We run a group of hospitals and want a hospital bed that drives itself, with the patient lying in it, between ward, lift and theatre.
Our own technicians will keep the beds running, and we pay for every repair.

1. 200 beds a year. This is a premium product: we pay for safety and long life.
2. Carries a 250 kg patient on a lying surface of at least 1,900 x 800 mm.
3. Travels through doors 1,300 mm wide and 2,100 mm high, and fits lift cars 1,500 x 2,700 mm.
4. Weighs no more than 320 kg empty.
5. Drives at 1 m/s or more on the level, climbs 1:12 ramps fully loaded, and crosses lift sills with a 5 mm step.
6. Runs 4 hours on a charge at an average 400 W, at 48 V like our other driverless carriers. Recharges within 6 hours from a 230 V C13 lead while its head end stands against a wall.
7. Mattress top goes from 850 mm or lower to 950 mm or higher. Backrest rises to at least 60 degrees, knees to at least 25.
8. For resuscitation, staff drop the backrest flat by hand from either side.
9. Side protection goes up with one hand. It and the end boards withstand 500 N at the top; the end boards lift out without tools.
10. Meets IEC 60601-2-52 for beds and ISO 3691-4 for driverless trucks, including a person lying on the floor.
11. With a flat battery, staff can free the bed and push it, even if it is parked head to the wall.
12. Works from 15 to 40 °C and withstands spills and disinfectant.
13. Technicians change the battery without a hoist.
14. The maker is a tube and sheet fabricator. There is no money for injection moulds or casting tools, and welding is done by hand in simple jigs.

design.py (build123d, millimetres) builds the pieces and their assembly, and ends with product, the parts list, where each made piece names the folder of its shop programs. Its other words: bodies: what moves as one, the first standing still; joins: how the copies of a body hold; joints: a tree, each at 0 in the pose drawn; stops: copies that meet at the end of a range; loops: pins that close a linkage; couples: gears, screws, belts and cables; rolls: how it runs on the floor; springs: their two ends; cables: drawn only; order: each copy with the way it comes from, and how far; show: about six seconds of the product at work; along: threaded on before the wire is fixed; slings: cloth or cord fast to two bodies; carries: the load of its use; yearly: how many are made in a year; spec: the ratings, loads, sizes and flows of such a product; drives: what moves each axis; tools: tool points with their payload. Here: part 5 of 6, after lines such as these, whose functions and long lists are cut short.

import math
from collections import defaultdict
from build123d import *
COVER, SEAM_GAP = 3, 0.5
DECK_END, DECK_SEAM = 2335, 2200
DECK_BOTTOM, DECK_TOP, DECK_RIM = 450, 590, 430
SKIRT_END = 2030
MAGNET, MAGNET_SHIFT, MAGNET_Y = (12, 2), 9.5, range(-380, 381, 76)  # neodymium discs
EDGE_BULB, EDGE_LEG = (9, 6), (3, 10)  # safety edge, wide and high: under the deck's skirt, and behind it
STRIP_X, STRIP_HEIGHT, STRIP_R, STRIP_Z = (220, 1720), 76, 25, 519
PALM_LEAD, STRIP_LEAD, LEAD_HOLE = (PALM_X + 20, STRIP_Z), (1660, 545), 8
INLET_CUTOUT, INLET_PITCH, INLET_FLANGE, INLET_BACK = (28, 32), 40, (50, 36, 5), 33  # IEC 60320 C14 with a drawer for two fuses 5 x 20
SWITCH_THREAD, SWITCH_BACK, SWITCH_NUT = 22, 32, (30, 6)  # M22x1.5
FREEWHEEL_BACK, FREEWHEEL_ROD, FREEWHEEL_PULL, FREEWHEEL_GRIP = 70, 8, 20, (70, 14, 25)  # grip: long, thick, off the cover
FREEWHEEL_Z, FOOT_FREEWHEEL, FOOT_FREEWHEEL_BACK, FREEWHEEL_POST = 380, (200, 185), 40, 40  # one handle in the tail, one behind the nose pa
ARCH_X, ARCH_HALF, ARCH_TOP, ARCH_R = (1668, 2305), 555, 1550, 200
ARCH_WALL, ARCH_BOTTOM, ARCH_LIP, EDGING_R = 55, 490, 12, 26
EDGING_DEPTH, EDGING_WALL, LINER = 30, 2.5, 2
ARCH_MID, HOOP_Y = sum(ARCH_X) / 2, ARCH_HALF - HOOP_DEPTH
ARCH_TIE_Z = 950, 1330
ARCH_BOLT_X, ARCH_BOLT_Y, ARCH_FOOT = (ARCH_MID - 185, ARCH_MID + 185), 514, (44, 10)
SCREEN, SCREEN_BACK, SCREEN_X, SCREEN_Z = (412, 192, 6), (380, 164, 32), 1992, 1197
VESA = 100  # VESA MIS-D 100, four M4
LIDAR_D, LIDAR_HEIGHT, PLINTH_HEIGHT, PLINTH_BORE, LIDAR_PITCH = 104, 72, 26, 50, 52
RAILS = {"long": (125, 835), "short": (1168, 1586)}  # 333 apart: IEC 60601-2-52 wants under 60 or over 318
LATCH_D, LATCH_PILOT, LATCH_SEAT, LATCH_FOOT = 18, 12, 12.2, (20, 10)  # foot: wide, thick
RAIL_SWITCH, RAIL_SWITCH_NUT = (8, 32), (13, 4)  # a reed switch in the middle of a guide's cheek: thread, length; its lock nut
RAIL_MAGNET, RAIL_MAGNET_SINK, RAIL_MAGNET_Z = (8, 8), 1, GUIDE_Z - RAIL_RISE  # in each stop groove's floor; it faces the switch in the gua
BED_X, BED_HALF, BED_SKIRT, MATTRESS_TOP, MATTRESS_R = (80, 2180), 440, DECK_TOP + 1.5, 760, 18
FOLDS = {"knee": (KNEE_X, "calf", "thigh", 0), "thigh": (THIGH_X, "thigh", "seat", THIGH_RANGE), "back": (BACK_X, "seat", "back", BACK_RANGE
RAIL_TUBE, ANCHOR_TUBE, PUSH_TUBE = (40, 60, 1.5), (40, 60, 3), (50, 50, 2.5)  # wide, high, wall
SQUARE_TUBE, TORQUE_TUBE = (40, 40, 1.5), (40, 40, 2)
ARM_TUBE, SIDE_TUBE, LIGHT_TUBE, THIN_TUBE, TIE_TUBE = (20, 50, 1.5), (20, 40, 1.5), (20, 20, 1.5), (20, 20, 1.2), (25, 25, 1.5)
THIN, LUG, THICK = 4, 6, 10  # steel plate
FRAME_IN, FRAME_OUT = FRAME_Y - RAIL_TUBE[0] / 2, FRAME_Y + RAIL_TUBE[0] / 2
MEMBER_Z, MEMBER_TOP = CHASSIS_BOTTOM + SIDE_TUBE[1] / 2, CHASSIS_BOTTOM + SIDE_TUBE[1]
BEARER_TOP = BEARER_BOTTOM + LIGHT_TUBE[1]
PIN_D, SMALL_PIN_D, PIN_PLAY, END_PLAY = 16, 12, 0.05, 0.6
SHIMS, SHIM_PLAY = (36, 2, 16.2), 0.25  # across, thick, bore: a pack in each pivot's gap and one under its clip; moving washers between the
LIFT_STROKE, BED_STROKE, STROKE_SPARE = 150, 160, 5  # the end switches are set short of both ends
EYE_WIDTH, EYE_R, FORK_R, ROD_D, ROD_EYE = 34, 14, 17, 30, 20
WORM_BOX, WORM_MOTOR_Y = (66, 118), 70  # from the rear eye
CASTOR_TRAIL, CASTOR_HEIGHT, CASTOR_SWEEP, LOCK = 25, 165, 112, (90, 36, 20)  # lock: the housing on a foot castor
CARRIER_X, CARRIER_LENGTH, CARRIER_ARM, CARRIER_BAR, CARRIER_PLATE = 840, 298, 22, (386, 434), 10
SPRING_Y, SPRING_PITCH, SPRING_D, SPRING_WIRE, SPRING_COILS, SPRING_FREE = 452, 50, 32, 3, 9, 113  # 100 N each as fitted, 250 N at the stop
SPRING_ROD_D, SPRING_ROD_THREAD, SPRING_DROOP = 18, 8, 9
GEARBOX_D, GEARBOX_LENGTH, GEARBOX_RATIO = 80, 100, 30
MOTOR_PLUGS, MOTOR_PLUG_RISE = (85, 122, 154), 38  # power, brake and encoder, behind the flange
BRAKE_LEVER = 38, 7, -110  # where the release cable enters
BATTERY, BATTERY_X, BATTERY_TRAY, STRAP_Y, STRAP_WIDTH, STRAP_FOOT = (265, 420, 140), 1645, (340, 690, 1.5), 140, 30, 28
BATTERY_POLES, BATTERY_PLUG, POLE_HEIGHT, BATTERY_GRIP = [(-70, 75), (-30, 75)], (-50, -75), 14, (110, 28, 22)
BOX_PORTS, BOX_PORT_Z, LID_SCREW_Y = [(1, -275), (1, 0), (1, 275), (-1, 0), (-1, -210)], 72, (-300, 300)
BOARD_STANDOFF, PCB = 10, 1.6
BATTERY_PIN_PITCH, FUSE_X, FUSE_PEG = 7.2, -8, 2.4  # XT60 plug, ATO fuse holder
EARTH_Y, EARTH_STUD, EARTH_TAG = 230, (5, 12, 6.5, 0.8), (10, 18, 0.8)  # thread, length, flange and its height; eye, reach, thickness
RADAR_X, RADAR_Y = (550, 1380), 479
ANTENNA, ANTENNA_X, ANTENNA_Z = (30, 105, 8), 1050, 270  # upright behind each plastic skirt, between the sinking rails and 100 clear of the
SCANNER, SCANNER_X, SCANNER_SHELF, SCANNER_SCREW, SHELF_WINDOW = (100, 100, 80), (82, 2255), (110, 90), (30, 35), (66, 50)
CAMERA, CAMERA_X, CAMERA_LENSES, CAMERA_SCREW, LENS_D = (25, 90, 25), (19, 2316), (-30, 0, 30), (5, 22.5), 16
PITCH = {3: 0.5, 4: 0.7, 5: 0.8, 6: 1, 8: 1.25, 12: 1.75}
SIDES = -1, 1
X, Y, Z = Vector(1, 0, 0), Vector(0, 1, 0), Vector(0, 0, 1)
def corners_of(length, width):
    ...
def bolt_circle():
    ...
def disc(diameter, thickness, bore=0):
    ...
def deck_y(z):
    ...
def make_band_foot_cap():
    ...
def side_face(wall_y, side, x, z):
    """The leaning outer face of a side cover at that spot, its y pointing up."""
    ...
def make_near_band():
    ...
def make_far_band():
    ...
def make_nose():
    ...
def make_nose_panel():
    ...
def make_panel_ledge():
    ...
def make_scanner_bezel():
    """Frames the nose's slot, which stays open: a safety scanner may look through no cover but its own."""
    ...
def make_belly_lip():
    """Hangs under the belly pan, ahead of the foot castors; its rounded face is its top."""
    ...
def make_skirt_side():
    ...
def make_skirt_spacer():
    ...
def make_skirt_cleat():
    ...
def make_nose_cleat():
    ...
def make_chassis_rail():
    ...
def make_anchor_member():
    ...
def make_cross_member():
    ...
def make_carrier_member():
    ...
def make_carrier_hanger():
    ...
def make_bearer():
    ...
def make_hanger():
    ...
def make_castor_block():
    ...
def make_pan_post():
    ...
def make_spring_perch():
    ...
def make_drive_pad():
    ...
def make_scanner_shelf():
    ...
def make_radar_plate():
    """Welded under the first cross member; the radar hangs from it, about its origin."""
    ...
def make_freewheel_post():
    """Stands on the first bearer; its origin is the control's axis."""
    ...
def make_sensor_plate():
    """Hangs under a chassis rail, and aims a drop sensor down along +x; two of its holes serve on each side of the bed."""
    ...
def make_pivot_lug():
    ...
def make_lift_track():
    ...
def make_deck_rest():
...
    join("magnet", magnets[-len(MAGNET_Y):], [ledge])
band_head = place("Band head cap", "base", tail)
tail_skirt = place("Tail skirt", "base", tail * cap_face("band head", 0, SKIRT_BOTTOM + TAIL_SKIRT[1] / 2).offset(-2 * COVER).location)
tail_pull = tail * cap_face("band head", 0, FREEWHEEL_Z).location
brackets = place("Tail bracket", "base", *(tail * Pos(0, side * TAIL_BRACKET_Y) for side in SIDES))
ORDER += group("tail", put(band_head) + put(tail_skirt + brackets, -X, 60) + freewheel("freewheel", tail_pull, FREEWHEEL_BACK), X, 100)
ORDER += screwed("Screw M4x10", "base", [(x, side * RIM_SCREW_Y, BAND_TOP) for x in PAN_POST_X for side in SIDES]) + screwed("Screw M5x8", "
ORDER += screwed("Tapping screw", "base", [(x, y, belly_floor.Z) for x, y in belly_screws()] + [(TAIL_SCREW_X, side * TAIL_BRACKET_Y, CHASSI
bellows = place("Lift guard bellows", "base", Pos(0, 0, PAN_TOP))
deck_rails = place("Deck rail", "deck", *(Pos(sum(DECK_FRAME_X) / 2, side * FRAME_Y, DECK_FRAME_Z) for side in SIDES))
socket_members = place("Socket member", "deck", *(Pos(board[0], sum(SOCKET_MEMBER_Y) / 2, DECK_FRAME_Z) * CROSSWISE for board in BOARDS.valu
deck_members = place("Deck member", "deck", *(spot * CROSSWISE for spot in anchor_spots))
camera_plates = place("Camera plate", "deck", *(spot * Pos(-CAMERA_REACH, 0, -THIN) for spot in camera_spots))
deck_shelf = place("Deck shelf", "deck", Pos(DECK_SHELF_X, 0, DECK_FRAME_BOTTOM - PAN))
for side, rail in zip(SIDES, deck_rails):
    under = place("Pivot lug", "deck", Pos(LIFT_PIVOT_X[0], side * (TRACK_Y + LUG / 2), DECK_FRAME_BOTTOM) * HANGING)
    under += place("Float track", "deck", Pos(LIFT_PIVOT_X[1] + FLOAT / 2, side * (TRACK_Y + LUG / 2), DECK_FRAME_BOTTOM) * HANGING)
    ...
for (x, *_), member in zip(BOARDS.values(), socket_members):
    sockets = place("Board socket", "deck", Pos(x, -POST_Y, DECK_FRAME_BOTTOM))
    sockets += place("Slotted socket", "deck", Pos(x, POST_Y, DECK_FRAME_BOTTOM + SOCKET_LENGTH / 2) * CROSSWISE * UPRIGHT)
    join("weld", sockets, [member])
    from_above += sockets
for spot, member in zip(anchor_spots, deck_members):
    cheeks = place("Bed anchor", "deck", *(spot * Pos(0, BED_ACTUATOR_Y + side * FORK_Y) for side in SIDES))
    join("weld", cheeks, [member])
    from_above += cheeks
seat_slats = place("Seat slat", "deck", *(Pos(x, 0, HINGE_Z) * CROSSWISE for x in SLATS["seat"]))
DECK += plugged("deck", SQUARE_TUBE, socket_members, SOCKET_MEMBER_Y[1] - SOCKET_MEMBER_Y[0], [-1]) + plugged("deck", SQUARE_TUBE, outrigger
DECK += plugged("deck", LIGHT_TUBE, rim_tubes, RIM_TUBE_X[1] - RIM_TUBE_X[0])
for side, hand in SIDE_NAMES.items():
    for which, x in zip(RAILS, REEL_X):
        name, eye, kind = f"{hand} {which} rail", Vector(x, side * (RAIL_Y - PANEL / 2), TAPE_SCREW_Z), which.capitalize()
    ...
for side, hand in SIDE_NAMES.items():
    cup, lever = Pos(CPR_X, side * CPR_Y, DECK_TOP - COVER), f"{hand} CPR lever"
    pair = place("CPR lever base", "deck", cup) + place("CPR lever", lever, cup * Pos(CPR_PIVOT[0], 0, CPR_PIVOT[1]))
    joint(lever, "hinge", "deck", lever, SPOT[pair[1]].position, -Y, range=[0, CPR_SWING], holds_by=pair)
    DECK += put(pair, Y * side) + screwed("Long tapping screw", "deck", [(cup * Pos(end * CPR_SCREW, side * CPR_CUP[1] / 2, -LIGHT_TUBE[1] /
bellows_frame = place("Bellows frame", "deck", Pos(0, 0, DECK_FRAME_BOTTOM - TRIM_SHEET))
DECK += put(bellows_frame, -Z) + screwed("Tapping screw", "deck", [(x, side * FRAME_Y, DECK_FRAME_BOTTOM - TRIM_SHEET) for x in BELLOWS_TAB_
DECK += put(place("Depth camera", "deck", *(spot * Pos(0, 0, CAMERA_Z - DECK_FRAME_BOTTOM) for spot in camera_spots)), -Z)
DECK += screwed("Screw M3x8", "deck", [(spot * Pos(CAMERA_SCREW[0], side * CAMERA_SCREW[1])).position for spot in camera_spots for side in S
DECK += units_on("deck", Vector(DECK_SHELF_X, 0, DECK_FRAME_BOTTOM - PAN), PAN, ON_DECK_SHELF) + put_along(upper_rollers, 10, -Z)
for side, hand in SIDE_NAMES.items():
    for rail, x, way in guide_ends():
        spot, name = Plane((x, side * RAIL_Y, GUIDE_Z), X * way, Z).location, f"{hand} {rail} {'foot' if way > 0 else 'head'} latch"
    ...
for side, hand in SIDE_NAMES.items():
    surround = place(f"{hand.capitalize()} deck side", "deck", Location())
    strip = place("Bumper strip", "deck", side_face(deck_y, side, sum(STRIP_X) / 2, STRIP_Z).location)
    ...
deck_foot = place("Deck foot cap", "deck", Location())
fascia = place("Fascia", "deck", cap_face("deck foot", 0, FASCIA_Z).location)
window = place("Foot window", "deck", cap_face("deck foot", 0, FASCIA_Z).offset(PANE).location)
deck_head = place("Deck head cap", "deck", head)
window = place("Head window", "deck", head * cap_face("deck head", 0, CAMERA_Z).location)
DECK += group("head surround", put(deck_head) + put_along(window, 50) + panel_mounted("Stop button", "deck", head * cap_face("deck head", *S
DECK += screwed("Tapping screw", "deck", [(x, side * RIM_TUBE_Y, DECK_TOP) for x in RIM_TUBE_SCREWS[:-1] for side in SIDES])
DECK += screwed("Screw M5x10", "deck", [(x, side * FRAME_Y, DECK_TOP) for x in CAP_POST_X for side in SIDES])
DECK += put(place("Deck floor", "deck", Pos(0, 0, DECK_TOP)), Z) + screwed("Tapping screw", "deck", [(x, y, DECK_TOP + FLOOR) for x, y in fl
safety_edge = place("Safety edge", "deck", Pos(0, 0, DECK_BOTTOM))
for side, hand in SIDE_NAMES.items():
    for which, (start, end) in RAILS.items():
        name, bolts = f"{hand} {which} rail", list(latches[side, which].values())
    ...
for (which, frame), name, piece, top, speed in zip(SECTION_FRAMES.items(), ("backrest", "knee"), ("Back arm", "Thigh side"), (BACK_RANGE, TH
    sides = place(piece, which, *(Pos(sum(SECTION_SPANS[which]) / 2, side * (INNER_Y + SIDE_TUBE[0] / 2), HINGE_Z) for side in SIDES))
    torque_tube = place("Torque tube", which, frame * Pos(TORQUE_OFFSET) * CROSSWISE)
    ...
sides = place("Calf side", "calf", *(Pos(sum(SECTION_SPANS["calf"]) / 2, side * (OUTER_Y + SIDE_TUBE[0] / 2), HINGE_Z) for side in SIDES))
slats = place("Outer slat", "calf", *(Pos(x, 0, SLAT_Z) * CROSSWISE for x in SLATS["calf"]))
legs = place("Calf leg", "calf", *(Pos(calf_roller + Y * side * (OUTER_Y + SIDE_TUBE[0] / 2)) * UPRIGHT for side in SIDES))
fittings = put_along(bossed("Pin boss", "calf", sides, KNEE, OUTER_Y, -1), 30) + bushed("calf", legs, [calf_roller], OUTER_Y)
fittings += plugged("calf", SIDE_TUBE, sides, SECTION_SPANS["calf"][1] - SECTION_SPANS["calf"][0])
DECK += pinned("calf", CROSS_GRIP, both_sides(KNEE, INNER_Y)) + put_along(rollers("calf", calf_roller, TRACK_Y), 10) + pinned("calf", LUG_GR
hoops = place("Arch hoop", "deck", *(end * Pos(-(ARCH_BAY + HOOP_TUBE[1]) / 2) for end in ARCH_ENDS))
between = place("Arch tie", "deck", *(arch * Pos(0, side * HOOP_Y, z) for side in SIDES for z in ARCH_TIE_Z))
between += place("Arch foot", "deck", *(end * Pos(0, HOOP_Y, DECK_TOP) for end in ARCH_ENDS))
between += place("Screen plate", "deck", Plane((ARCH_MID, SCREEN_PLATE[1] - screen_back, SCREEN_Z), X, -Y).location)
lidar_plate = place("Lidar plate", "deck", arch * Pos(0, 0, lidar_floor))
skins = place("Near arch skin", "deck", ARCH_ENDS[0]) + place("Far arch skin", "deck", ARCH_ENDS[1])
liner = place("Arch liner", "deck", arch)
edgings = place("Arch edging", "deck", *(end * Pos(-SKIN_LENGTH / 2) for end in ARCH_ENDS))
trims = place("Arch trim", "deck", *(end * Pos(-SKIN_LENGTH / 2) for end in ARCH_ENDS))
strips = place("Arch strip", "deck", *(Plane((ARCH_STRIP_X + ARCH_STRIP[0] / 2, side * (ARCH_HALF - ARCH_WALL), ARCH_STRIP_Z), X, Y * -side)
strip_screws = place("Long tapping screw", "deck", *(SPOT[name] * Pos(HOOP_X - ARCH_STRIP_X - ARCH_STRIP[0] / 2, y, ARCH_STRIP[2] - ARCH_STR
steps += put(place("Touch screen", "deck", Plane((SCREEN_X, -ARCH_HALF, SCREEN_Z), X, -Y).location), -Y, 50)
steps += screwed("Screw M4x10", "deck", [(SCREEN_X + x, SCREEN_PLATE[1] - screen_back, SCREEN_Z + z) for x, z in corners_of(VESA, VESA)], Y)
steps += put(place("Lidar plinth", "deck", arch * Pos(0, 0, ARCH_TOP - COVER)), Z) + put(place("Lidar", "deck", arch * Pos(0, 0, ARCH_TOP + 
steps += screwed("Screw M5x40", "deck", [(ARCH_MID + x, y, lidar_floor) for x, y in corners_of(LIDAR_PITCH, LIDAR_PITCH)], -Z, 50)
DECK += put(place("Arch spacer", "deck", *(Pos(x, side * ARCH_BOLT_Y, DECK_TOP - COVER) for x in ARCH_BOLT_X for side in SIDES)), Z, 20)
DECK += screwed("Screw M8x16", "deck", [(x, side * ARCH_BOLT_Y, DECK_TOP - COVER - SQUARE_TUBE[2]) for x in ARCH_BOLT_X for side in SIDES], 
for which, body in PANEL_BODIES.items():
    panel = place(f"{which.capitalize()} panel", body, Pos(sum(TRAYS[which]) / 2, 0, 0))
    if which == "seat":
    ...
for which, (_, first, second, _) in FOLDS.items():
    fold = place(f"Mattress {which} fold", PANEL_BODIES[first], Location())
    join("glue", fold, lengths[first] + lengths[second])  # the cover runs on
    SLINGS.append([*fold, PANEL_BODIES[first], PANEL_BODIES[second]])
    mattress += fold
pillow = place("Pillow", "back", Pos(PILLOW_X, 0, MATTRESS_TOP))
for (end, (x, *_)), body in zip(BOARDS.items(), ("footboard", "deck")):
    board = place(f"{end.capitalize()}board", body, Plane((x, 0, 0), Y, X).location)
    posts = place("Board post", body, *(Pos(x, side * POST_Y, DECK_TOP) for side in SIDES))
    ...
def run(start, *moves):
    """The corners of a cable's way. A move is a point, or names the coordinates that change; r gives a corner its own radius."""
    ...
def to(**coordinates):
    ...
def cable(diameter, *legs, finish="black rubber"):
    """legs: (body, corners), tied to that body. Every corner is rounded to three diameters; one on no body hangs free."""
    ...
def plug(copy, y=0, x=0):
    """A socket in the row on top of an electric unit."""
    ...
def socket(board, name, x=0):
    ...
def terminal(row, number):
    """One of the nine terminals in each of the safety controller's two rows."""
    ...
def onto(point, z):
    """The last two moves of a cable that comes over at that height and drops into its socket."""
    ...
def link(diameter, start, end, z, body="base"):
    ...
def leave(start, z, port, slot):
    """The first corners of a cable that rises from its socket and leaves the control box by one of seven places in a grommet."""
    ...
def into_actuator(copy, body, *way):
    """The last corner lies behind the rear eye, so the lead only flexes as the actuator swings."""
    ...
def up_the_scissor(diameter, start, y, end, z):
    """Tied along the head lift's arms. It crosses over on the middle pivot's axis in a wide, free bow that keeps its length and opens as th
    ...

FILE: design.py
# Supply rails
#   mains  230 V 3 A   fused inlet, whose plug pulls out -> charger -> the battery's charge plug, 54 V 10 A
#   earth              inlet -> the chassis' own stud, and the charger's case; mains stays in the base
#   48 V   50 A        battery with its own fuse and protection, switched by the key -> 10 mm2 leads -> power board -> fuses 20 A and 5 A -> both converters
#   48 V   2 x 20 A    power board -> contactor -> power board -> fuses 25 A -> both servo drives, 4 mm2; 470 ohms across the contactor charge their capacitors before it shuts
#   24 V   25 A        converter -> its fuses 25 A, 15 A, 4 A and 2 A -> lift controller; up the scissor to the bed controller and the deck hub; safety board;
#                      the logic of both servo drives, which no stop cuts, so that their encoders keep counting.
#                      Only one of travel (1.5 A), lift (19 A) and backrest with knee (10 A) is enabled at a time; with 3 A for sensors, logic and screen, 22 A at most
#   12 V   8 A         converter -> navigation computer; the deck hub makes 12 V for the lidar and 5 V for the cameras
#   service 24 V       socket in the far flank -> lift controller: a service pack with its own hold-to-run button raises the deck when battery or fuses have failed
# Loads and inputs
#   wheel motors (9.5 A, 20 A peak), their brakes (24 V 0.4 A) and encoders: three cables each from their servo drive (30 A peak)
#   lift actuators (9.5 A) with Hall sensors and end switches: one cable each from the lift controller (2 x 10 A)
#   backrest and knee actuators (5 A) with Hall sensors and end switches: one cable each from the bed controller (2 x 10 A)
#   to the safety controller, which also feeds them: each scanner; the nose radar; each pair of side radars, drop sensors and castor locks (0.25 A), plugged in a chain;
#       the key switch, the charger's mains contact, the freewheel control's switch, and both drives' encoder outputs
#   stop discs, stop button, bumper strips and the safety edge: one cable each to the deck hub's terminals, then down the scissor to the safety controller.
#       That cable also takes the bed controller's enable up; every core in it is pulsed and read back, and none is a supply
#   rail switches: one cable each to the deck hub's terminals, which put the four in series on a loop of that same cable
#   lidar, touch screen and both cameras: one cable each to the deck hub, then Ethernet down the scissor to the computer
#   Wi-Fi: a coaxial lead from each of the computer's two RP-SMA sockets, out of the aluminium box, to an antenna behind each skirt
#   CAN: computer -> near drive -> lift controller -> far drive; the battery reports by RS485
# The safety controller has two outputs for travel, each with a relay of its own on the safety board: A feeds one torque release of each drive, B the other
# torque release and the spring brakes. A third output holds the contactor. It reads all three back, with their mirror contacts, before each start.
#   A stop disc, the stop button or a fault drops both relays and the contactor, and cuts both actuator controllers, until the key is turned to reset.
#   Scanners, radars and drop sensors stop travel only, and the contactor stays shut: the drives brake on a ramp that the controller watches, then the relays drop.
#   Their fields go by the encoders. Loaded to 530 kg, with 0.2 s of delay and brakes worn by a fifth, the bed stops in 0.7 m from 1.2 m/s on the level and in 1.2 m down
#   a ramp of 1:12. So the field ahead is 1.6 m at 1.2 m/s, 0.6 m at 0.6 m/s and 50 mm at the 0.1 m/s of docking; there is none behind, and one on the flank that
#   swings out in a turn. The bed thus parks at a wall, backs away from what stopped it, and is adjusted with staff round it.
#   Both scanners look through open slots. A person on the floor (200 high, ISO 3691-4) is seen by the head's scanner at 153, and at the foot by the nose radar.
#   A bumper strip, mains at the inlet or a freewheel handle cut travel; the safety edge stops the lift, which backs off. The castors lock at a standstill.
#   The bed drives only while all four rails stand in their guard notches and both lifts on their lower end switches.
#   The lift controller's enable for lowering is given only while all four rails stand there.
#   In reverse the bed keeps to 0.7 m/s, since the head's drop sensors see only 0.66 m beyond the drive axle; the map sets the same limit on ramps that end at stairs.
CABLES = []
GROMMET_SLOTS = (0, 0), (-12, 0), (-6, -10), (-6, 10), (6, 10), (12, 0), (6, -10)  # outward, up
NEAR_PORT, MIDDLE_PORT, FAR_PORT, FOOT_PORT, RADIO_PORT = range(5)
LANE_Z, HEAD_LANES_X, FOOT_LANES_X, RISER_X, OVER_BATTERY = BEARER_TOP + BOX_PORT_Z, 1520, 1040, 1488, 290
ACTUATOR_LEAD, COAX, WRAP, BOW, BOW_TIE, DECK_LANE_Z = 7, 3, 32, 40, 150, 556
BOWDEN, BOWDEN_R, BOWDEN_LANE, OUTLET_R, CPR_LANE = 5, 45, (419, 285), 6, (950, 562)
SWITCH_LANES, SWITCH_RISER_Y, SWITCH_LANE_Z = [(396, 1637, 7), (404, 1645, 21)], 428, 551  # long and short rail: y, x, socket on the hub
NEAR_DRIVE, FAR_DRIVE, COMPUTER, RAIL_24, RAIL_12 = "Servo drive-1", "Servo drive-2", "Navigation computer-1", "Converter 24 V-1", "Converter 12 V-1"
LIFT_CONTROL, BED_CONTROL, HUB, POWER, SAFETY, GUARD = "Actuator controller-1", "Actuator controller-2", "Deck hub-1", "Power board", "Safety board", "Safety controller-1"

# Battery, charger and contactor
poles = [(SPOT["Battery-1"] * Pos(x, y, BATTERY[2] + POLE_HEIGHT)).position for x, y in BATTERY_POLES]
data_plug, charge_plug = ((SPOT["Battery-1"] * Pos(*BATTERY_PLUG, BATTERY[2] + POLE_HEIGHT) * Pos(side * 10)).position for side in SIDES)
key_switch, stop_button, service = ((SPOT[f"{name}-1"] * Pos(0, 0, -SWITCH_BACK)).position for name in ("Key switch", "Stop button", "Service socket"))
inlet, inlet_earth = ((inlet_face * Pos(x, 0, -INLET_BACK)).position for x in (0, -8))
cable(7, ("base", run(*leave(socket(POWER, "battery", -BATTERY_PIN_PITCH / 2), 178, MIDDLE_PORT, 4), to(x=RISER_X - 6), to(z=OVER_BATTERY + 9), *onto(poles[1], OVER_BATTERY + 9))), finish="#c0281e plastic")
cable(7, ("base", run(*leave(socket(POWER, "battery", BATTERY_PIN_PITCH / 2), 162, MIDDLE_PORT, 0), to(x=RISER_X + 6), to(z=OVER_BATTERY), *onto(poles[0], OVER_BATTERY))))
cable(5, ("base", run(*leave(plug(COMPUTER, 60, 5), 210, MIDDLE_PORT, 2), to(x=RISER_X), to(z=OVER_BATTERY), *onto(data_plug, OVER_BATTERY))))
cable(12, ("base", run(*leave(socket(POWER, "contactor"), 210, FAR_PORT, 0), to(x=HEAD_LANES_X), to(x=1580, z=204), *onto(plug("Contactor-1", -8), 204))))
cable(4, ("base", run(*leave(socket(SAFETY, "coil"), 160, FAR_PORT, 6), to(x=HEAD_LANES_X, y=285, z=162), to(x=1570, y=292, z=190), *onto(plug("Contactor-1", 12), 190))))
cable(8, ("base", run(inlet, to(y=300), to(y=200, z=262), to(y=-300), to(x=2120, z=195), *onto(plug("Charger-1", -20), 195))))
link(7, plug("Charger-1", 12), charge_plug, OVER_BATTERY)
earth_barrel = (SPOT["Earth tag-1"] * Pos(EARTH_TAG[1], 0, 2.5)).position
cable(3, ("base", run(inlet_earth, to(y=450), to(x=earth_barrel.X, y=330), to(y=300, z=earth_barrel.Z), earth_barrel)), finish="#8fae1b plastic")
cable(4, ("base", run(*leave(terminal(1, 8), 208, MIDDLE_PORT, 3), to(x=RISER_X - 10), to(z=262), *onto(plug("Charger-1", -36), 262))))
cable(7, ("base", run(*leave(plug(LIFT_CONTROL, 8, 5), 182, MIDDLE_PORT, 6), to(x=RISER_X + 14), to(z=276), to(x=1560, y=190), to(x=1780), to(y=460), to(x=1900, z=service.Z), to(x=service.X), service)))
cable(4, ("base", run(key_switch + Z * 5, to(y=445), to(x=2060, z=345), to(x=1900), to(x=1810, z=300), to(y=110), to(x=1740), *onto((data_plug + charge_plug) / 2, 300))))

# Inside the control box
link(7, socket(POWER, "near drive"), plug(NEAR_DRIVE, 10, -5), 200)
link(7, socket(POWER, "far drive"), plug(FAR_DRIVE, -10, -5), 198)
link(7, socket(POWER, "converter 24"), plug(RAIL_24, 60), 182)
link(5, socket(POWER, "converter 12"), plug(RAIL_12, 0), 162)
link(7, plug(RAIL_24, -20), plug(LIFT_CONTROL, 10, -5), 184)
link(4, plug(RAIL_24, -70), socket(SAFETY, "supply"), 190)
link(4, plug(RAIL_24, -84), plug(NEAR_DRIVE, -26, 5), 196)
link(4, plug(RAIL_24, 84), plug(FAR_DRIVE, 26, 5), 192)
link(5, plug(RAIL_12, -40, -5), plug(COMPUTER, 74, -5), 200)
link(4, plug(COMPUTER, -60), plug(NEAR_DRIVE, -10, -5), 188)
link(4, plug(NEAR_DRIVE, 24, -5), plug(LIFT_CONTROL, -26, 5), 194)
link(4, plug(LIFT_CONTROL, 26, 5), plug(FAR_DRIVE, -24, -5), 174)
link(4, plug(COMPUTER, 0), terminal(-1, 0), 208)
link(4, socket(SAFETY, "logic"), terminal(-1, 2), 180)
link(5, socket(SAFETY, "controller"), terminal(-1, 5), 166)
link(4, terminal(1, 5), plug(LIFT_CONTROL, -26, -5), 190)
link(4, socket(SAFETY, "near drive"), plug(NEAR_DRIVE, 26, 6), 164)
link(4, socket(SAFETY, "far drive"), plug(FAR_DRIVE, -26, 6), 210)
link(4, terminal(-1, 3), plug(NEAR_DRIVE, -24, -5), 210)
link(4, terminal(-1, 6), plug(FAR_DRIVE, 24, -5), 204)

# Motors and lift actuators
for side, drive, port, stator in zip(SIDES, (NEAR_DRIVE, FAR_DRIVE), (NEAR_PORT, FAR_PORT), ("Motor stator-1", "Motor stator-2")):
    for behind, (diameter, row, z, slot, lane) in zip(MOTOR_PLUGS, ((8, 14, 204, 4, 237), (5, 0, 208, 3, 227), (5, -12, 164, 1, 218))):
        end, level = (SPOT[stator] * Pos(0, MOTOR_PLUG_RISE, -behind)).position, LANE_Z + 10 * (diameter > 5)
        cable(diameter, ("base", run(*leave(plug(drive, side * row, 5), z, port, slot), to(x=HEAD_LANES_X, y=side * lane, z=level), to(x=SKIRT_END), to(x=SKIRT_END + 80, y=end.Y), *onto(end, level))))
lift_corners = [(SPOT[f"Lift actuator-{k}"] * Pos(-3 * ACTUATOR_LEAD)).position for k in (1, 2)]
into_actuator("Lift actuator-1", "foot lift actuator", *leave(plug(LIFT_CONTROL, 22, -5), 188, FOOT_PORT, 5), to(x=FOOT_LANES_X + 20), to(x=FOOT_LANES_X - 60, y=70, z=150), to(x=620), to(x=520, y=150, z=lift_corners[0].Z), to(x=lift_corners[0].X))
into_actuator("Lift actuator-2", "head lift actuator", *leave(plug(LIFT_CONTROL, -8, 5), 168, NEAR_PORT, 2), to(x=HEAD_LANES_X + 20, y=-250, z=LANE_Z), to(x=1830), to(x=1910, z=lift_corners[1].Z), to(x=lift_corners[1].X))

# Sensors and key switch in the base
foot_scanner, head_scanner = ((SPOT[f"Safety scanner-{k}"] * Pos(-SCANNER[0] / 2, 30, 22)).position for k in (1, 2))
cable(6, ("base", run(*leave(terminal(1, 0), 200, FOOT_PORT, 3), to(x=FOOT_LANES_X - 60, y=-50, z=200), to(x=260), to(z=foot_scanner.Z), to(x=190, y=foot_scanner.Y), foot_scanner)))
cable(6, ("base", run(*leave(terminal(-1, 7), 204, NEAR_PORT, 6), to(x=HEAD_LANES_X), to(x=1590, y=-284, z=LANE_Z), to(x=2058), to(z=225), to(y=head_scanner.Y), to(x=2150, z=head_scanner.Z), head_scanner)))
cable(4, ("base", run(*leave(terminal(-1, 1), 184, FOOT_PORT, 6), to(x=FOOT_LANES_X + 20), to(x=FOOT_LANES_X - 60, y=-85, z=120), to(x=290), *onto(plug("Nose radar-1"), 120))))
drop_plugs = [[plug(f"Drop sensor-{k}", 0, x) for x in (-5, 5)] for k in range(1, 5)]  # foot near and far, head near and far; rear and front plug
foot_drop, head_drop = drop_plugs[0][0], drop_plugs[2][0]
cable(4, ("base", run(*leave(terminal(1, 1), 160, FOOT_PORT, 2), to(x=FOOT_LANES_X - 60, y=-70, z=foot_drop.Z), to(x=260), to(x=foot_drop.X, y=-300), foot_drop)))
cable(4, ("base", run(*leave(terminal(1, 7), 188, MIDDLE_PORT, 1), to(x=RISER_X + 6), to(z=276), to(x=1560, y=-130), to(x=2070), to(z=200), to(x=head_drop.X), to(y=-300, z=head_drop.Z), head_drop)))
for near, far in (drop_plugs[:2], drop_plugs[2:]):
    cable(4, ("base", run(near[1], to(y=-350), to(z=MEMBER_Z), to(y=350), to(z=far[1].Z), far[1])))
radar_plugs = [[plug(f"Side radar-{k}", 0, x) for x in (-5, 5)] for k in range(1, 5)]  # foot near and far, middle near and far; the two plugs of each
cable(4, ("base", run(*leave(terminal(1, 2), 178, FOOT_PORT, 0), to(x=FOOT_LANES_X - 60, y=-30, z=172), to(x=580), to(y=-RADAR_Y + 60), *onto(radar_plugs[0][1], 172))))
cable(4, ("base", run(*leave(terminal(1, 3), 166, FOOT_PORT, 1), to(x=1075), to(y=-RADAR_Y), *onto(radar_plugs[2][0], LANE_Z))))
cable(4, ("base", run(radar_plugs[0][0], to(z=170), to(x=520, y=-RADAR_Y + 50), to(z=95), to(y=RADAR_Y - 50), to(z=170), *onto(radar_plugs[1][0], 170))))
cable(4, ("base", run(radar_plugs[2][1], to(z=190), to(x=1085), to(z=205, y=-300), to(y=300), to(y=RADAR_Y, z=190), *onto(radar_plugs[3][0], 190))))
locks = [[(SPOT[f"Lock castor stem-{k}"] * Pos(end * LOCK[0] / 2, y, LOCK[2] / 2)).position for end, y in ((-1, 0), (1, -9 * side), (1, 9 * side))] for k, side in enumerate(SIDES, 1)]
cable(4, ("base", run(*leave(terminal(1, 4), 170, FOOT_PORT, 4), to(x=FOOT_LANES_X - 60, y=40, z=locks[1][1].Z), to(x=620), to(x=500, y=200), to(y=locks[1][1].Y), locks[1][1])))
cable(4, ("base", run(locks[1][0], to(x=300), to(y=locks[0][0].Y), locks[0][0])))
cable(4, ("base", run(*leave(terminal(1, 6), 208, FAR_PORT, 2), to(x=HEAD_LANES_X, y=320, z=LANE_Z), to(x=1820), to(x=1880, z=195), to(y=478), to(z=300), to(x=key_switch.X), to(z=key_switch.Z - 5), key_switch - Z * 5)))

# Antennas: their leads pass under the chassis rails
coax_way = {-1: [], 1: [to(y=-150), to(y=-100, z=MEMBER_Z), to(y=100), to(y=150, z=LANE_Z)]}  # the far one bridges the foot's cables
for k, (side, row, slot) in enumerate(zip(SIDES, (-12, 12), (5, 1)), 1):
    lead = (SPOT[f"Wi-Fi antenna-{k}"] * Pos(0, -ANTENNA[1] / 2, ANTENNA[2] / 2)).position
    cable(COAX, ("base", run(*leave(plug(COMPUTER, row, -5), LANE_Z, RADIO_PORT, slot), to(x=lead.X), *coax_way[side], to(y=lead.Y), lead)))

# Bowden cables from the tail's freewheel control to both wheel brakes and both castor locks, the one by which the foot's handle works it, and the lead of its switch
outlets = {k: (tail_pull * Rot(0, 0, -72 * k) * Pos(0, OUTLET_R, -FREEWHEEL_BACK)).position for k in range(-2, 3)}
switch_lead = (tail_pull * Pos(0, 0, -FREEWHEEL_BACK)).position
cable(BOWDEN, ("base", run((foot_pull * Pos(0, 0, -FOOT_FREEWHEEL_BACK)).position, to(x=430, r=BOWDEN_R), to(x=600, y=FRAME_IN - 10, z=BOWDEN_LANE[1], r=BOWDEN_R), to(x=1900, r=BOWDEN_R),
                           to(x=2125, y=0, r=BOWDEN_R), to(z=outlets[0].Z, r=BOWDEN_R), outlets[0])), finish="grey plastic")
for side, stator, lock in zip(SIDES, ("Motor stator-1", "Motor stator-2"), locks):
    lever, (y, z) = (SPOT[stator] * Pos(BRAKE_LEVER)).position, BOWDEN_LANE
    cable(BOWDEN, ("base", run(outlets[2 * side], to(x=lever.X, r=BOWDEN_R), to(y=lever.Y, r=BOWDEN_R), lever)), finish="grey plastic")
    cable(BOWDEN, ("base", run(outlets[side], to(x=2195, r=BOWDEN_R), to(y=side * y, r=BOWDEN_R), to(x=2060, z=z, r=BOWDEN_R), to(x=610, r=BOWDEN_R),
                               to(x=490, z=lock[2].Z, r=BOWDEN_R), lock[2])), finish="grey plastic")
cable(4, ("base", run(*leave(terminal(-1, 4), 206, MIDDLE_PORT, 5), to(x=RISER_X), to(z=268), to(x=1560, y=170), to(x=1800), to(x=1900, z=276), to(x=2170, y=0), to(z=switch_lead.Z), switch_lead)))

# Base to deck: 24 V on the far side, Ethernet with CAN and the stop loops on the near side
up_the_scissor(9, leave(plug(RAIL_24, 20), 206, FAR_PORT, 5), 340, plug(BED_CONTROL, 26, 4), DECK_LANE_Z + 22)
up_the_scissor(8, leave(plug(COMPUTER, -30), 188, NEAR_PORT, 5), -340, plug(HUB, -42, 5), DECK_LANE_Z + 10)
up_the_scissor(7, leave(terminal(-1, 8), 210, NEAR_PORT, 0), -328, plug(HUB, -42, -5), DECK_LANE_Z + 20)

# On the deck
bed_corners = [(SPOT[f"Bed actuator-{k}"] * Pos(-3 * ACTUATOR_LEAD, WORM_MOTOR_Y)).position for k in (1, 2)]
over = DECK_LANE_Z + 16
into_actuator("Bed actuator-1", "backrest actuator", plug(BED_CONTROL, 12, -5), to(z=over), to(x=1500, y=290), to(x=bed_corners[0].X), to(y=bed_corners[0].Y))
into_actuator("Bed actuator-2", "knee actuator", plug(BED_CONTROL, -4, -5), to(z=over), to(x=bed_corners[1].X, y=0), to(y=bed_corners[1].Y))
link(6, plug(BED_CONTROL, -26, -4), plug(HUB, 42, -5), over - 4, "deck")
for copy, row in (("Depth camera-1", (14, -5)), ("Depth camera-2", (14, 5))):
    end = (SPOT[copy] * Pos(CAMERA_SCREW[0], 0)).position - Y * CAMERA[1] / 2
    cable(5, ("deck", run(plug(HUB, *row), to(z=DECK_LANE_Z), to(x=end.X), to(z=end.Z), end)))
cable(4, ("deck", run(plug(HUB, 0, 5), to(z=DECK_LANE_Z + 26), to(x=2180, y=stop_button.Y), to(x=2280), to(z=stop_button.Z), stop_button)))
for side, disc_plug, strip_plug, z in zip(SIDES, (plug(HUB, -28, -5), plug(HUB, 42, 5)), (plug(HUB, -14, -5), plug(HUB, 28, -5)), (DECK_LANE_Z, DECK_LANE_Z + 26)):
    disc_back, strip_back = (side_face(deck_y, side, *spot).origin for spot in (PALM_LEAD, STRIP_LEAD))
    cable(4, ("deck", run(disc_back, to(y=side * 519), to(x=700), to(x=770, y=side * 527), to(x=1630), to(x=1690, y=side * 515, z=z), to(y=side * 140), *onto(disc_plug, z))))
    cable(4, ("deck", run(strip_back, to(y=side * 480), to(y=side * 430, z=DECK_LANE_Z + 5), to(y=side * 40 + strip_plug.Y), *onto(strip_plug, DECK_LANE_Z + 5))))
edge_lead = Vector(DECK_END - COVER - EDGE_LEG[0], 100, DECK_BOTTOM + EDGE_LEG[1] / 2)
cable(4, ("deck", run(edge_lead, to(x=2300), to(z=DECK_LANE_Z), to(x=2180), *onto(plug(HUB, 28, 5), DECK_LANE_Z))))

# Leads of the rail switches: past the thigh stop, on top of a deck rail, then on the member that carries the hub's shelf
for k, (side, (lane, turn, row)) in enumerate(((side, way) for side in SIDES for way in SWITCH_LANES), 1):
    lead = (SPOT[f"Rail switch-{k}"] * Pos(0, 0, RAIL_SWITCH[1] - RAIL_SWITCH_IN)).position
    end = plug(HUB, side * row)
    cable(3, ("deck", run(lead, to(y=side * SWITCH_RISER_Y), to(z=SWITCH_LANE_Z), to(x=lead.X + 22), to(y=side * lane), to(x=turn), to(y=end.Y), *onto(end, SWITCH_LANE_Z))))

# Bowden cables from both CPR levers, over the deck rail to the release in the backrest actuator's worm housing
for k, side in enumerate(SIDES, 1):
    start, (x, z) = (SPOT[f"CPR lever base-{k}"] * Pos(CPR_OUTLET)).position, CPR_LANE
    release = (SPOT["Bed actuator-1"] * Pos(WORM_BOX[0], 8 * side, EYE_R + 10)).position
    cable(BOWDEN, ("deck", run(start, to(x=x, r=BOWDEN_R), to(y=side * FRAME_IN, z=z, r=BOWDEN_R), to(y=release.Y, r=BOWDEN_R))), ("backrest actuator", run(release)), finish="grey plastic")
ARCH_LANE = ARCH_HALF - ARCH_WALL + LINER + 6
arch_ways = [(plug(HUB, row, 5), to(z=z), to(x=ARCH_MID + shift, y=-220), to(y=-300, z=DECK_LANE_Z - 2), to(y=-ARCH_BOLT_Y), to(z=DECK_TOP + 30), to(y=-ARCH_LANE, z=DECK_TOP + 130))
             for row, z, shift in ((-28, DECK_LANE_Z + 8, -7), (-14, DECK_LANE_Z + 16, 7))]
screen_edge = SCREEN_Z - SCREEN_BACK[1] / 2
cable(7, ("deck", run(*arch_ways[0], to(z=ARCH_TIE_Z[0] + 40), to(y=SCREEN_BACK[2] / 2 - ARCH_HALF, z=screen_edge - 40), to(z=screen_edge))))
cable(7, ("deck", run(*arch_ways[1], to(z=ARCH_TOP - ARCH_HALF + ARCH_LANE, r=ARCH_R - ARCH_HALF + ARCH_LANE), to(y=0), to(z=ARCH_TOP + PLINTH_HEIGHT))))

# ================================================================ materials
STEEL, SHAFT_STEEL, ABS, RUBBER = "structural steel S355", "steel C45", "ABS V0", "rubber EPDM"
SHEET_ALU, ALU, PROFILE_ALU = "aluminium 5052-H32", "aluminium 6061-T6", "aluminium 6063-T6"
WHITE, DARK, GREY, BLACK = "#f4f4f4 plastic", "#3e3e41 plastic", "#8b8b8f plastic", "#1c1c1e plastic"
BASE_PAINT, DECK_PAINT, BLUE = "#34363a paint", "#cfcfcb paint", "#3f3e6b plastic"


def made(material, finish, *names, **more):
    return {name: {"folder": name.lower().replace(" ", "_"), "material": material, "finish": finish, **more} for name in names}


def bought(what, material, finish, grams, threads=()):
    return {"bought": what, "material": material, "finish": finish, "grams": grams, **({"threads": list(threads)} if threads else {})}


def thread(size, start, end, male=False, pitch=None):
    return {"male": male, "d": size, "pitch": pitch or PITCH[size], "from": xyz(start), "to": xyz(end)}


def cased(name, what, grams, finish="anodised aluminium"):
    return {name: bought(what, "aluminium", finish, grams, [thread(4, (x, y, 0), (x, y, 10)) for x, y in unit_screws(name)])}


CASTOR = f"low twin-wheel swivel castor 150, 150 kg, {CASTOR_HEIGHT} high, stem M12 x {CASTOR_STUD[1]}"
LOCK_CASTOR = f"twin-wheel swivel castor 150, 200 kg, stem M12 x {CASTOR_STUD[1]}, with spring-applied lock of wheels and swivel, released by 24 V 6 W or by cable, IP65"
GEARBOX = "planetary gearbox size 80, 30:1, 110 N m"
MOTOR = "brushless servo motor 48 V 400 W 3000 rpm 1.27 N m, with encoder and 24 V spring brake 2 N m with cable release, IP65"
LIFT_ACTUATOR = f"linear actuator 24 V 10 kN, 6 mm/s, stroke {LIFT_STROKE}, self-locking worm and lead screw, Hall sensor, settable end switches, safety nut, IPX6"
BED_ACTUATOR = f"linear actuator 24 V 6 kN, 7 mm/s, stroke {BED_STROKE}, push only, self-locking worm and lead screw, Hall sensor, settable end switches, damped quick release by cable (15 of pull), IPX6"
BARREL = [thread(SWITCH_THREAD, (0, 0, -1), (0, 0, -14), True, 1.5)]
LATCH = "self-closing spring latch with thumb slide, bolt 8, pilot 12 and a foot tapped M8"
BALANCERS = {f"{which.capitalize()} rail balancer": f"constant-force spring reel {force} N, travel 300, with viscous brake for 0.2 m/s" for which, force in zip(RAILS, (48, 36))}  # a tenth under the rail's weight
FREEWHEEL = f"latching pull control 22 mm with T handle, stroke {FREEWHEEL_PULL}, for four Bowden cables and one from a second handle, with two-channel switch"
FOOT_PULL = f"latching pull control 22 mm with T handle, stroke {FREEWHEEL_PULL}, for one Bowden cable"
MATTRESS = f"unpowered air and foam hospital mattress {BED_X[1] - BED_X[0]} x {2 * BED_HALF} x {MATTRESS_TOP - TRAY_TOP:.0f} for profiling beds, 250 kg, self-inflating, with three pleated folds, in one welded stretch cover"
CPR_LEVER = "recessed Bowden release lever with return spring, 21 of pull"
RADAR = "safety radar 24 V 2 W, PL d, 150 degrees, range 4 m, switchable fields, sees through plastic, IP67"

PIECES = {
    **made(ABS, WHITE, "Near band", "Far band", "Band foot cap", "Band head cap", "Near deck side", "Far deck side", "Deck foot cap", "Deck head cap",
           "Near arch skin", "Far arch skin", "Wheel disc", "Castor cap"),
    **made(ABS, DARK, "Nose", "Skirt side", "Tail skirt", "Skirt spacer", "Skirt cleat", "Nose cleat", "Tail bracket", "Belly lip"),
    **made(ABS, "#232326 plastic", "Scanner bezel"),
    **made(ABS, GREY, "Arch liner", "Arch edging"),
    **made(ABS, "#a4a4a6 plastic", "Fascia"),
    **made(SHEET_ALU, DECK_PAINT, "Calf panel", "Thigh panel", "Seat panel", "Back panel"),
    **made(RUBBER, "#cfcfcb plastic", "Calf flap", "Thigh flap", "Back flap"),
    **made("PC", "#232326 plastic", "Foot window", "Head window"),  # black to the eye, clear to infrared
    **made("PC", DARK, "Nose panel"),  # likewise, for the drop sensors
    **made("HDPE", WHITE, "Long rail", "Short rail", "Long rail inlay", "Short rail inlay", "Footboard", "Headboard", "Board inlay", "Footboard strip", "Arch strip"),
    **made("acetal (POM)", WHITE, "Rail guide"),
    **made(STEEL, BASE_PAINT, "Chassis rail", "Anchor member", "Cross member", "Carrier member", "Carrier hanger", "Bearer", "Hanger", "Castor block", "Pan post", "Spring perch", "Drive pad",
           "Scanner shelf", "Sensor plate", "Pivot lug", "Lift track", "Lift anchor", "Castor carrier", "Carrier ear", "Inner arm", "Outer arm", "Inner tie", "Outer tie", "Push tie", "Push lug",
           "Bush boss", "Pin boss", "Radar plate", "Freewheel post", "Deck rest"),
    **made(STEEL, DECK_PAINT, "Deck rail", "Deck member", "Socket member", "Board socket", "Cap post", "Outrigger", "Guide plate", "Camera plate", "Deck shelf", "Seat plate", "Calf track",
           "Back stop", "Bed anchor", "Lever", "Back side", "Thigh side", "Calf side", "Calf leg", "Torque tube", "Inner slat", "Outer slat", "Seat slat", "Slotted socket", "Float track", "Rim tube",
           "Thigh stop", "Back arm", "Back slat"),
    **made(STEEL, "zinc steel", "Drive plate", "Battery strap", "Panel ledge", "Long rail core", "Short rail core"),
    **made(SHAFT_STEEL, "zinc steel", "Pivot pin", "Cross pin", "Fork pin", "Spring rod", "Hub washer", "Arch spacer"),
    **made("steel 42CrMo4", "zinc steel", "Board post"),  # quenched and tempered
    **made(SHAFT_STEEL, "blackened steel", "Axle", "Inner sleeve"),
    **made("phosphor bronze", "bronze", "Roller", "Guide roller"),
    **made("spring steel", "blackened steel", "Carrier spring"),
    **made(ALU, "anodised aluminium", "Hub housing", "Hub cap", "Outer sleeve"),
    **made(ALU, "black anodised aluminium", "Wheel rim", "Lidar plinth"),
    **made(PROFILE_ALU, "aluminium", "Arch hoop", "Arch tie"),
    **made(PROFILE_ALU, "#f4f4f4 paint", "Arch trim"),
    **made(SHEET_ALU, "aluminium", "Arch foot", "Screen plate", "Lidar plate", "Control box", "Box lid", "Battery tray", "Bellows frame", "Guide shim"),
    **made(SHEET_ALU, BASE_PAINT, "Top pan", "Belly pan", "Head belly pan"),
    **made(SHEET_ALU, "#f4f4f4 paint", "Deck floor"),
    **made("FR4", "green", "Power board", "Safety board"),
    "Castor stem": bought(CASTOR, "steel", "zinc steel", 90, [thread(12, (0, 0, 0), (0, 0, CASTOR_STUD[1]), True)]),
    "Castor body": bought(CASTOR, "PA6-GF30", BLACK, 440),
    "Castor wheels": bought(CASTOR, "PA6", BLACK, 600),
    "Lock castor stem": bought(LOCK_CASTOR, "steel", "zinc steel", 420, [thread(12, (0, 0, LOCK[2]), (0, 0, LOCK[2] + CASTOR_STUD[1]), True)]),
    "Lock castor body": bought(LOCK_CASTOR, "PA6-GF30", BLACK, 380),
    "Lock castor wheels": bought(LOCK_CASTOR, "PA6", BLACK, 600),
    "Gearbox": bought(GEARBOX, "steel", "blackened steel", 1800, [t for x, y in bolt_circle() for t in (thread(6, (x, y, 0), (x, y, -16)), thread(5, (x, y, -GEARBOX_LENGTH), (x, y, 12 - GEARBOX_LENGTH)))]),
    "Gearbox output": bought(GEARBOX, "steel", "steel", 650),
    "Gearbox input": bought(GEARBOX, "steel", "steel", 110),
    "Motor stator": bought(MOTOR, "aluminium", "black paint", 1550),
    "Motor rotor": bought(MOTOR, "steel", "steel", 400),
    "Tyre": bought("bond-on polyurethane tyre 230 x 32, bore 200, 250 kg", "PU", "black rubber", 380),
    "Shaft seal": bought("radial shaft seal DIN 3760 32 x 42 x 7", "rubber NBR", "black rubber", 8),
    "Axle key": bought("parallel key DIN 6885 B 8 x 7 x 18", "steel", "steel", 6),
    "Bearing inner ring": {"bought": "BEARING 6205"},
    "Bearing outer ring": {"bought": "BEARING 6205"},
    "Pivot bush": bought("steel-backed PTFE plain bush 16 x 18 x 20 with thrust washer", "steel", "zinc steel", 10),  # bush and washer drawn as one
    "Pivot shims": bought("four acetal shim washers 16 x 36 x 0.5", "acetal (POM)", WHITE, 2),  # drawn as one
    "Carrier bush": bought("flanged polymer plain bush 16 x 18 x 7", "acetal (POM)", BLACK, 1),
    "Lift actuator": bought(LIFT_ACTUATOR, "aluminium", "light grey plastic", 3000),
    "Lift actuator rod": bought(LIFT_ACTUATOR, "stainless steel", "stainless steel", 600),
    "Bed actuator": bought(BED_ACTUATOR, "PA6-GF30", "light grey plastic", 1500),
    "Bed actuator rod": bought(BED_ACTUATOR, "stainless steel", "stainless steel", 400),
    "Rail latch": bought(LATCH, "stainless steel", "stainless steel", 90, [thread(8, (0, 0, LATCH_SCREW), (-LATCH_FOOT[1], 0, LATCH_SCREW))]),
    "Rail switch": bought(f"reed switch in a threaded barrel M{RAIL_SWITCH[0]} x {RAIL_SWITCH[1]} with lock nut, normally open, shuts at 3 mT, 24 V 0.5 A, IP67", "stainless steel", "stainless steel", 15,
                          [thread(RAIL_SWITCH[0], (0, 0, 0), (0, 0, -RAIL_SWITCH_IN), True)]),
    "Rail magnet": {"bought": f"MAGNET {RAIL_MAGNET[0]}x{RAIL_MAGNET[1]}"},
    "Rail latch bolt": bought(LATCH, "stainless steel", GREY, 30),
    **{name: bought(what, "PA6-GF30", BLACK, 220) for name, what in BALANCERS.items()},
    **{f"{name} tape": bought(what, "stainless spring steel 301", "stainless steel", 6) for name, what in BALANCERS.items()},
    "Freewheel control": bought(FREEWHEEL, "stainless steel", "stainless steel", 130, BARREL),
    "Freewheel handle": bought(FREEWHEEL, "stainless steel", "#e0b400 plastic", 50),
    "Foot freewheel control": bought(FOOT_PULL, "stainless steel", "stainless steel", 80, BARREL),
    "Foot freewheel handle": bought(FOOT_PULL, "stainless steel", "#e0b400 plastic", 40),
    "CPR lever base": bought(CPR_LEVER, "PA6-GF30", BLACK, 80),
    "CPR lever": bought(CPR_LEVER, "PA6-GF30", "#c0281e plastic", 18),
    "Lift guard bellows": bought("pleated lift table bellows, coated cloth, 2132 x 904, opens to 400", "fabric", "light grey fabric", 1600),
    "Magnet": {"bought": f"MAGNET {MAGNET[0]}x{MAGNET[1]}"},
    "Safety edge": bought(f"self-adhesive miniature safety edge {EDGE_BULB[0]} x {EDGE_BULB[1]}, made up as a ring, 3 overtravel, 24 V, with end resistor, IP67", "rubber EPDM", "black rubber", 400),
    "Bumper strip": bought(f"self-adhesive pressure-sensitive strip {STRIP_X[1] - STRIP_X[0]} x {STRIP_HEIGHT} x {COVER}, 24 V, with end resistor, IP65", "PU", GREY, 380),
    "Earth stud": bought("weld stud ISO 13918 PT M5 x 12", "steel", "copper", 2, [thread(5, (0, 0, EARTH_STUD[3]), (0, 0, EARTH_STUD[1]), True)]),
    "Earth tag": bought("crimp ring terminal M5 with toothed eye", "copper", "zinc steel", 1),
    "Earth nut": {"bought": "ISO7040 M5"},
    "Grommet": bought("open rubber grommet 40", "rubber", "black rubber", 6),
    **{f"{which} mattress": bought(MATTRESS, "foam", BLUE, grams) for which, grams in (("Calf", 3050), ("Thigh", 1300), ("Seat", 700), ("Back", 3400))},

    **{f"Mattress {which} fold": bought(MATTRESS, "fabric", BLUE, grams) for which, grams in zip(FOLDS, (280, 230, 540))},
    "Pillow": bought("hospital foam head pad in a welded cover", "foam", BLUE, 350),
    "Battery": bought("LiFePO4 battery 48 V 40 Ah, 50 A, with 60 A fuse, protection board, thermistor, on/off input and RS485, sealed plugs, IP65", "steel", "#24508c paint", 22000),  # 16 cells of 1.05 kg, and 5 kg of case, links and board
    **cased("Servo drive", "servo drive 48 V 15 A, 30 A peak, separate 24 V logic supply, CAN, two-channel safe torque off, brake and encoder outputs", 400),
    **cased("Navigation computer", "fanless navigation computer 12 V 35 W with Wi-Fi on two RP-SMA sockets, CAN and inertial unit", 1300, "black anodised aluminium"),
    "Wi-Fi antenna": bought("self-adhesive dipole antenna 2.4 and 5 GHz, for plastic panels, with 1 m of coaxial lead and an RP-SMA plug, IP65", "ABS", BLACK, 40),
    **cased("Converter 24 V", "DC/DC converter 48 V to 24 V 25 A, four fused outputs", 1150),
    **cased("Converter 12 V", "DC/DC converter 48 V to 12 V 8 A", 450),
    **cased("Actuator controller", "two-channel actuator controller 24 V 2 x 10 A, Hall and service inputs, an enable input for each direction, CAN, sealed plugs, IPX6", 300, "light grey plastic"),
    **cased("Charger", "medical battery charger 230 V to 54 V 10 A, with mains contact, sealed plugs, IP65", 1500),
    **cased("Contactor", "DC safety contactor 48 V 60 A, two contacts in series, mirror contact, coil 24 V, sealed plugs, IP67", 400, BLACK),
    **cased("Deck hub", "Ethernet switch and I/O hub 24 V, powers screen, lidar and cameras, sealed plugs, IP65", 300, "black anodised aluminium"),
    **cased("Drop sensor", "time-of-flight floor sensor 24 V 0.5 W, 40 degree fan, range 1.5 m, IP67", 40, BLACK),
    **cased("Side radar", RADAR, 150, BLACK),
    **cased("Nose radar", RADAR, 150, BLACK),
    **cased("Safety controller", "programmable safety controller 24 V 4 W, PL d, pulsed inputs and outputs, two encoder inputs, field switching, Ethernet", 350, "#e0b400 plastic"),
    "Safety scanner": bought("safety laser scanner 24 V 4 W, 275 degrees, protective range 3 m, switchable fields, IP65", "aluminium", "black paint", 670, [thread(4, (SCANNER_SCREW[0], side * SCANNER_SCREW[1], 0), (SCANNER_SCREW[0], side * SCANNER_SCREW[1], 10)) for side in SIDES]),
    "Depth camera": bought("stereo depth camera 5 V 2 W", "aluminium", "anodised aluminium", 75,
                           [thread(3, (CAMERA_SCREW[0], side * CAMERA_SCREW[1], CAMERA[2] / 2), (CAMERA_SCREW[0], side * CAMERA_SCREW[1], CAMERA[2] / 2 - 8)) for side in SIDES]),
    "Lidar": bought("16-line lidar 12 V 8 W", "aluminium", "#262628 paint", 830, [thread(5, (x, y, 0), (x, y, 10)) for x, y in corners_of(LIDAR_PITCH, LIDAR_PITCH)]),
    "Touch screen": bought("wide touch panel 15 inch 24 V 18 W, VESA 100", "aluminium", BLACK, 1900, [thread(4, (x, y, -SCREEN_BACK[2]), (x, y, 10 - SCREEN_BACK[2])) for x, y in corners_of(VESA, VESA)]),
    "Stop disc": bought("flat palm stop switch 75, two channels, 24 V", "PC", GREY, 30),
    "Stop button": bought("emergency stop button 40, 22 mm, two normally closed contacts", "PA6", "#c0281e plastic", 50, BARREL),
    "Key switch": bought("key switch 22 mm, off, on and sprung reset, three poles, 60 V, IP65", "PA6", BLACK, 50, BARREL),
    "Mains inlet": bought("mains inlet IEC 60320 C14, 250 V 10 A, with two fuses 5 x 20, for a cut-out 28 x 32", "PA6", BLACK, 30,
                          [thread(3, (side * INLET_PITCH / 2, 0, -COVER), (side * INLET_PITCH / 2, 0, -COVER - INLET_FLANGE[2])) for side in SIDES]),
    "Service socket": bought("capped socket 22 mm, 24 V 20 A with two signal pins, IP65", "PA6", BLACK, 30, BARREL),
    "Panel nut": bought("ring nut M22x1.5", "PA6", BLACK, 3, [thread(SWITCH_THREAD, (0, 0, 0), (0, 0, SWITCH_NUT[1]), pitch=1.5)]),
    **{f"Tube plug {wide}x{high}": bought(f"ribbed flush plug for tube {wide} x {high} x {wall}", "LDPE", BLACK, 3) for wide, high, wall in (RAIL_TUBE, SQUARE_TUBE, ARM_TUBE, SIDE_TUBE, LIGHT_TUBE)},
    "Washer M8": {"bought": "ISO7089 M8"},
    "Dowel 6x50": {"bought": "ISO2338 6x50"},
    "Clip 12": {"bought": "DIN6799 12"},
    "Clip 9": {"bought": "DIN6799 9"},
    "Clinch nut": {"bought": "CLINCH M5"},
    "Standoff": {"bought": f"STANDOFF M3x{BOARD_STANDOFF}"},
    "Tapping screw": {"bought": "TAPPING 4.2x13"},
    "Long tapping screw": {"bought": "TAPPING 4.2x38"},
    **{f"Screw {size}": {"bought": f"ISO7380 {size}"} for size in ("M3x8", "M4x8", "M4x10", "M5x8", "M5x10", "M8x20", "M8x30")},
    **{f"Screw {size}": {"bought": f"ISO4762 {size}"} for size in ("M5x16", "M5x40", "M6x20", "M6x100", "M8x16")},
}
PIECES["Spring rod"]["threads"] = [thread(SPRING_ROD_THREAD, (0, 0, -CARRIER_PLATE), (0, 0, -2.5), True)]
PIECES["Castor carrier"]["threads"] = [thread(SPRING_ROD_THREAD, (side * SPRING_PITCH / 2, SPRING_Y, 0), (side * SPRING_PITCH / 2, SPRING_Y, CARRIER_PLATE)) for side in SIDES]

if __name__ == "__main__":
    assembly = Compound(children=[
        *copies("Chassis rail", make_chassis_rail()),  # Chassis rail
        *copies("Anchor member", make_anchor_member()),  # Anchor member
        *copies("Cross member", make_cross_member()),  # Cross member
        *copies("Carrier member", make_carrier_member()),  # Carrier member
        *copies("Bearer", make_bearer()),  # Bearer
        *copies("Scanner shelf", make_scanner_shelf()),  # Scanner shelf
        *copies("Radar plate", make_radar_plate()),  # Radar plate
        *copies("Freewheel post", make_freewheel_post()),  # Freewheel post
        *copies("Earth stud", make_earth_stud()),  # Earth stud
        *copies("Hanger", make_hanger()),  # Hanger
        *copies("Castor block", make_castor_block()),  # Castor block
        *copies("Pivot lug", make_pivot_lug()),  # Pivot lug
        *copies("Lift track", make_lift_track()),  # Lift track
        *copies("Deck rest", make_deck_rest()),  # Deck rest
        *copies("Pan post", make_pan_post()),  # Pan post
        *copies("Spring perch", make_spring_perch()),  # Spring perch
        *copies("Drive pad", make_drive_pad()),  # Drive pad
        *copies("Sensor plate", make_sensor_plate()),  # Sensor plate
        *copies("Carrier hanger", make_carrier_hanger()),  # Carrier hanger
        *copies("Lift anchor", make_lift_anchor()),  # Lift anchor
        *copies("Tube plug 40x60", tube_plug(RAIL_TUBE)),  # Tube plug 40x60
        *copies("Earth tag", make_earth_tag()),  # Earth tag
        *copies("Earth nut", make_earth_nut()),  # Earth nut
        *copies("Lock castor stem", castor_stem(True)),  # Lock castor stem
        *copies("Lock castor body", make_castor_body()),  # Lock castor body
        *copies("Lock castor wheels", make_castor_wheels()),  # Lock castor wheels
        *copies("Castor stem", castor_stem(False)),  # Castor stem
        *copies("Castor body", make_castor_body()),  # Castor body
        *copies("Castor wheels", make_castor_wheels()),  # Castor wheels
        *copies("Castor cap", make_castor_cap()),  # Castor cap
        *copies("Castor carrier", make_castor_carrier()),  # Castor carrier
        *copies("Carrier ear", make_carrier_ear()),  # Carrier ear
        *copies("Carrier bush", bush(PIN_D, LUG)),  # Carrier bush
        *copies("Fork pin", make_fork_pin()),  # Fork pin
        *copies("Clip 9", clip(SMALL_PIN_D)),  # Clip 9
        *copies("Carrier spring", make_carrier_spring()),  # Carrier spring
        *copies("Spring rod", make_spring_rod()),  # Spring rod
        *copies("Hub housing", make_hub_housing()),  # Hub housing
        *copies("Axle", make_axle()),  # Axle
        *copies("Bearing outer ring", make_bearing_outer()),  # Bearing outer ring
        *copies("Bearing inner ring", make_bearing_inner()),  # Bearing inner ring
        *copies("Outer sleeve", make_outer_sleeve()),  # Outer sleeve
        *copies("Inner sleeve", make_inner_sleeve()),  # Inner sleeve
        *copies("Hub cap", make_hub_cap()),  # Hub cap
        *copies("Shaft seal", make_shaft_seal()),  # Shaft seal
        *copies("Drive plate", make_drive_plate()),  # Drive plate
        *copies("Gearbox", make_gearbox()),  # Gearbox
        *copies("Gearbox output", make_gearbox_output()),  # Gearbox output
        *copies("Gearbox input", make_gearbox_input()),  # Gearbox input
        *copies("Motor stator", make_motor_stator()),  # Motor stator
        *copies("Motor rotor", make_motor_rotor()),  # Motor rotor
        *copies("Screw M6x100", cap_screw(6, 100)),  # Screw M6x100
        *copies("Screw M5x16", cap_screw(5, 16)),  # Screw M5x16
        *copies("Screw M8x16", cap_screw(8, 16)),  # Screw M8x16
        *copies("Axle key", make_axle_key()),  # Axle key
        *copies("Wheel rim", make_wheel_rim()),  # Wheel rim
        *copies("Tyre", make_tyre()),  # Tyre
        *copies("Hub washer", make_hub_washer()),  # Hub washer
        *copies("Screw M8x20", button_screw(8, 20)),  # Screw M8x20
        *copies("Wheel disc", make_wheel_disc()),  # Wheel disc
        *copies("Battery tray", make_battery_tray()),  # Battery tray
        *copies("Clinch nut", make_clinch_nut()),  # Clinch nut
        *copies("Charger", electric_unit("Charger")),  # Charger
        *copies("Contactor", electric_unit("Contactor")),  # Contactor
        *copies("Screw M4x8", button_screw(4, 8)),  # Screw M4x8
        *copies("Tapping screw", tapping_screw(13)),  # Tapping screw
        *copies("Battery", make_battery()),  # Battery
        *copies("Battery strap", make_battery_strap()),  # Battery strap
        *copies("Screw M5x8", button_screw(5, 8)),  # Screw M5x8
        *copies("Control box", make_control_box()),  # Control box
        *copies("Standoff", make_standoff()),  # Standoff
        *copies("Power board", make_power_board()),  # Power board
        *copies("Safety board", make_safety_board()),  # Safety board
        *copies("Grommet", make_grommet()),  # Grommet
        *copies("Servo drive", electric_unit("Servo drive")),  # Servo drive
        *copies("Navigation computer", electric_unit("Navigation computer")),  # Navigation computer
        *copies("Converter 24 V", electric_unit("Converter 24 V")),  # Converter 24 V
        *copies("Converter 12 V", electric_unit("Converter 12 V")),  # Converter 12 V
        *copies("Actuator controller", electric_unit("Actuator controller")),  # Actuator controller
        *copies("Safety controller", make_safety_controller()),  # Safety controller
        *copies("Screw M3x8", button_screw(3, 8)),  # Screw M3x8
        *copies("Box lid", make_box_lid()),  # Box lid
        *copies("Safety scanner", make_scanner()),  # Safety scanner
        *copies("Screw M4x10", button_screw(4, 10)),  # Screw M4x10
        *copies("Inner arm", make_inner_arm()),  # Inner arm
        *copies("Outer arm", make_outer_arm()),  # Outer arm
        *copies("Inner tie", make_inner_tie()),  # Inner tie
        *copies("Push tie", make_push_tie()),  # Push tie
        *copies("Outer tie", make_outer_tie()),  # Outer tie
        *copies("Push lug", make_push_lug()),  # Push lug
        *copies("Bush boss", make_bush_boss()),  # Bush boss
        *copies("Pin boss", make_pin_boss()),  # Pin boss
        *copies("Pivot bush", bush(PIN_D, ARM_TUBE[0])),  # Pivot bush
        *copies("Tube plug 20x50", tube_plug(ARM_TUBE)),  # Tube plug 20x50
        *copies("Lift actuator", actuator_case(LIFT_LENGTH)),  # Lift actuator
        *copies("Lift actuator rod", actuator_rod(LIFT_LENGTH)),  # Lift actuator rod
        *copies("Cross pin", make_cross_pin()),  # Cross pin
        *copies("Clip 12", clip(PIN_D)),  # Clip 12
        *copies("Pivot pin", make_pivot_pin()),  # Pivot pin
        *copies("Pivot shims", disc(*SHIMS)),  # Pivot shims
        *copies("Roller", make_roller()),  # Roller
        *copies("Belly pan", make_belly_pan()),  # Belly pan
        *copies("Head belly pan", make_head_belly_pan()),  # Head belly pan
        *copies("Belly lip", make_belly_lip()),  # Belly lip
        *copies("Drop sensor", electric_unit("Drop sensor")),  # Drop sensor
        *copies("Side radar", electric_unit("Side radar")),  # Side radar
        *copies("Nose radar", electric_unit("Nose radar")),  # Nose radar
        *copies("Top pan", make_top_pan()),  # Top pan
        *copies("Near band", make_near_band()),  # Near band
        *copies("Skirt side", make_skirt_side()),  # Skirt side
        *copies("Skirt spacer", make_skirt_spacer()),  # Skirt spacer
        *copies("Skirt cleat", make_skirt_cleat()),  # Skirt cleat
        *copies("Wi-Fi antenna", make_antenna()),  # Wi-Fi antenna
        *copies("Far band", make_far_band()),  # Far band
        *copies("Band foot cap", make_band_foot_cap()),  # Band foot cap
        *copies("Nose", make_nose()),  # Nose
        *copies("Panel ledge", make_panel_ledge()),  # Panel ledge
        *copies("Scanner bezel", make_scanner_bezel()),  # Scanner bezel
        *copies("Nose cleat", make_nose_cleat()),  # Nose cleat
        *copies("Nose panel", make_nose_panel()),  # Nose panel
        *copies("Magnet", disc(*MAGNET)),  # Magnet
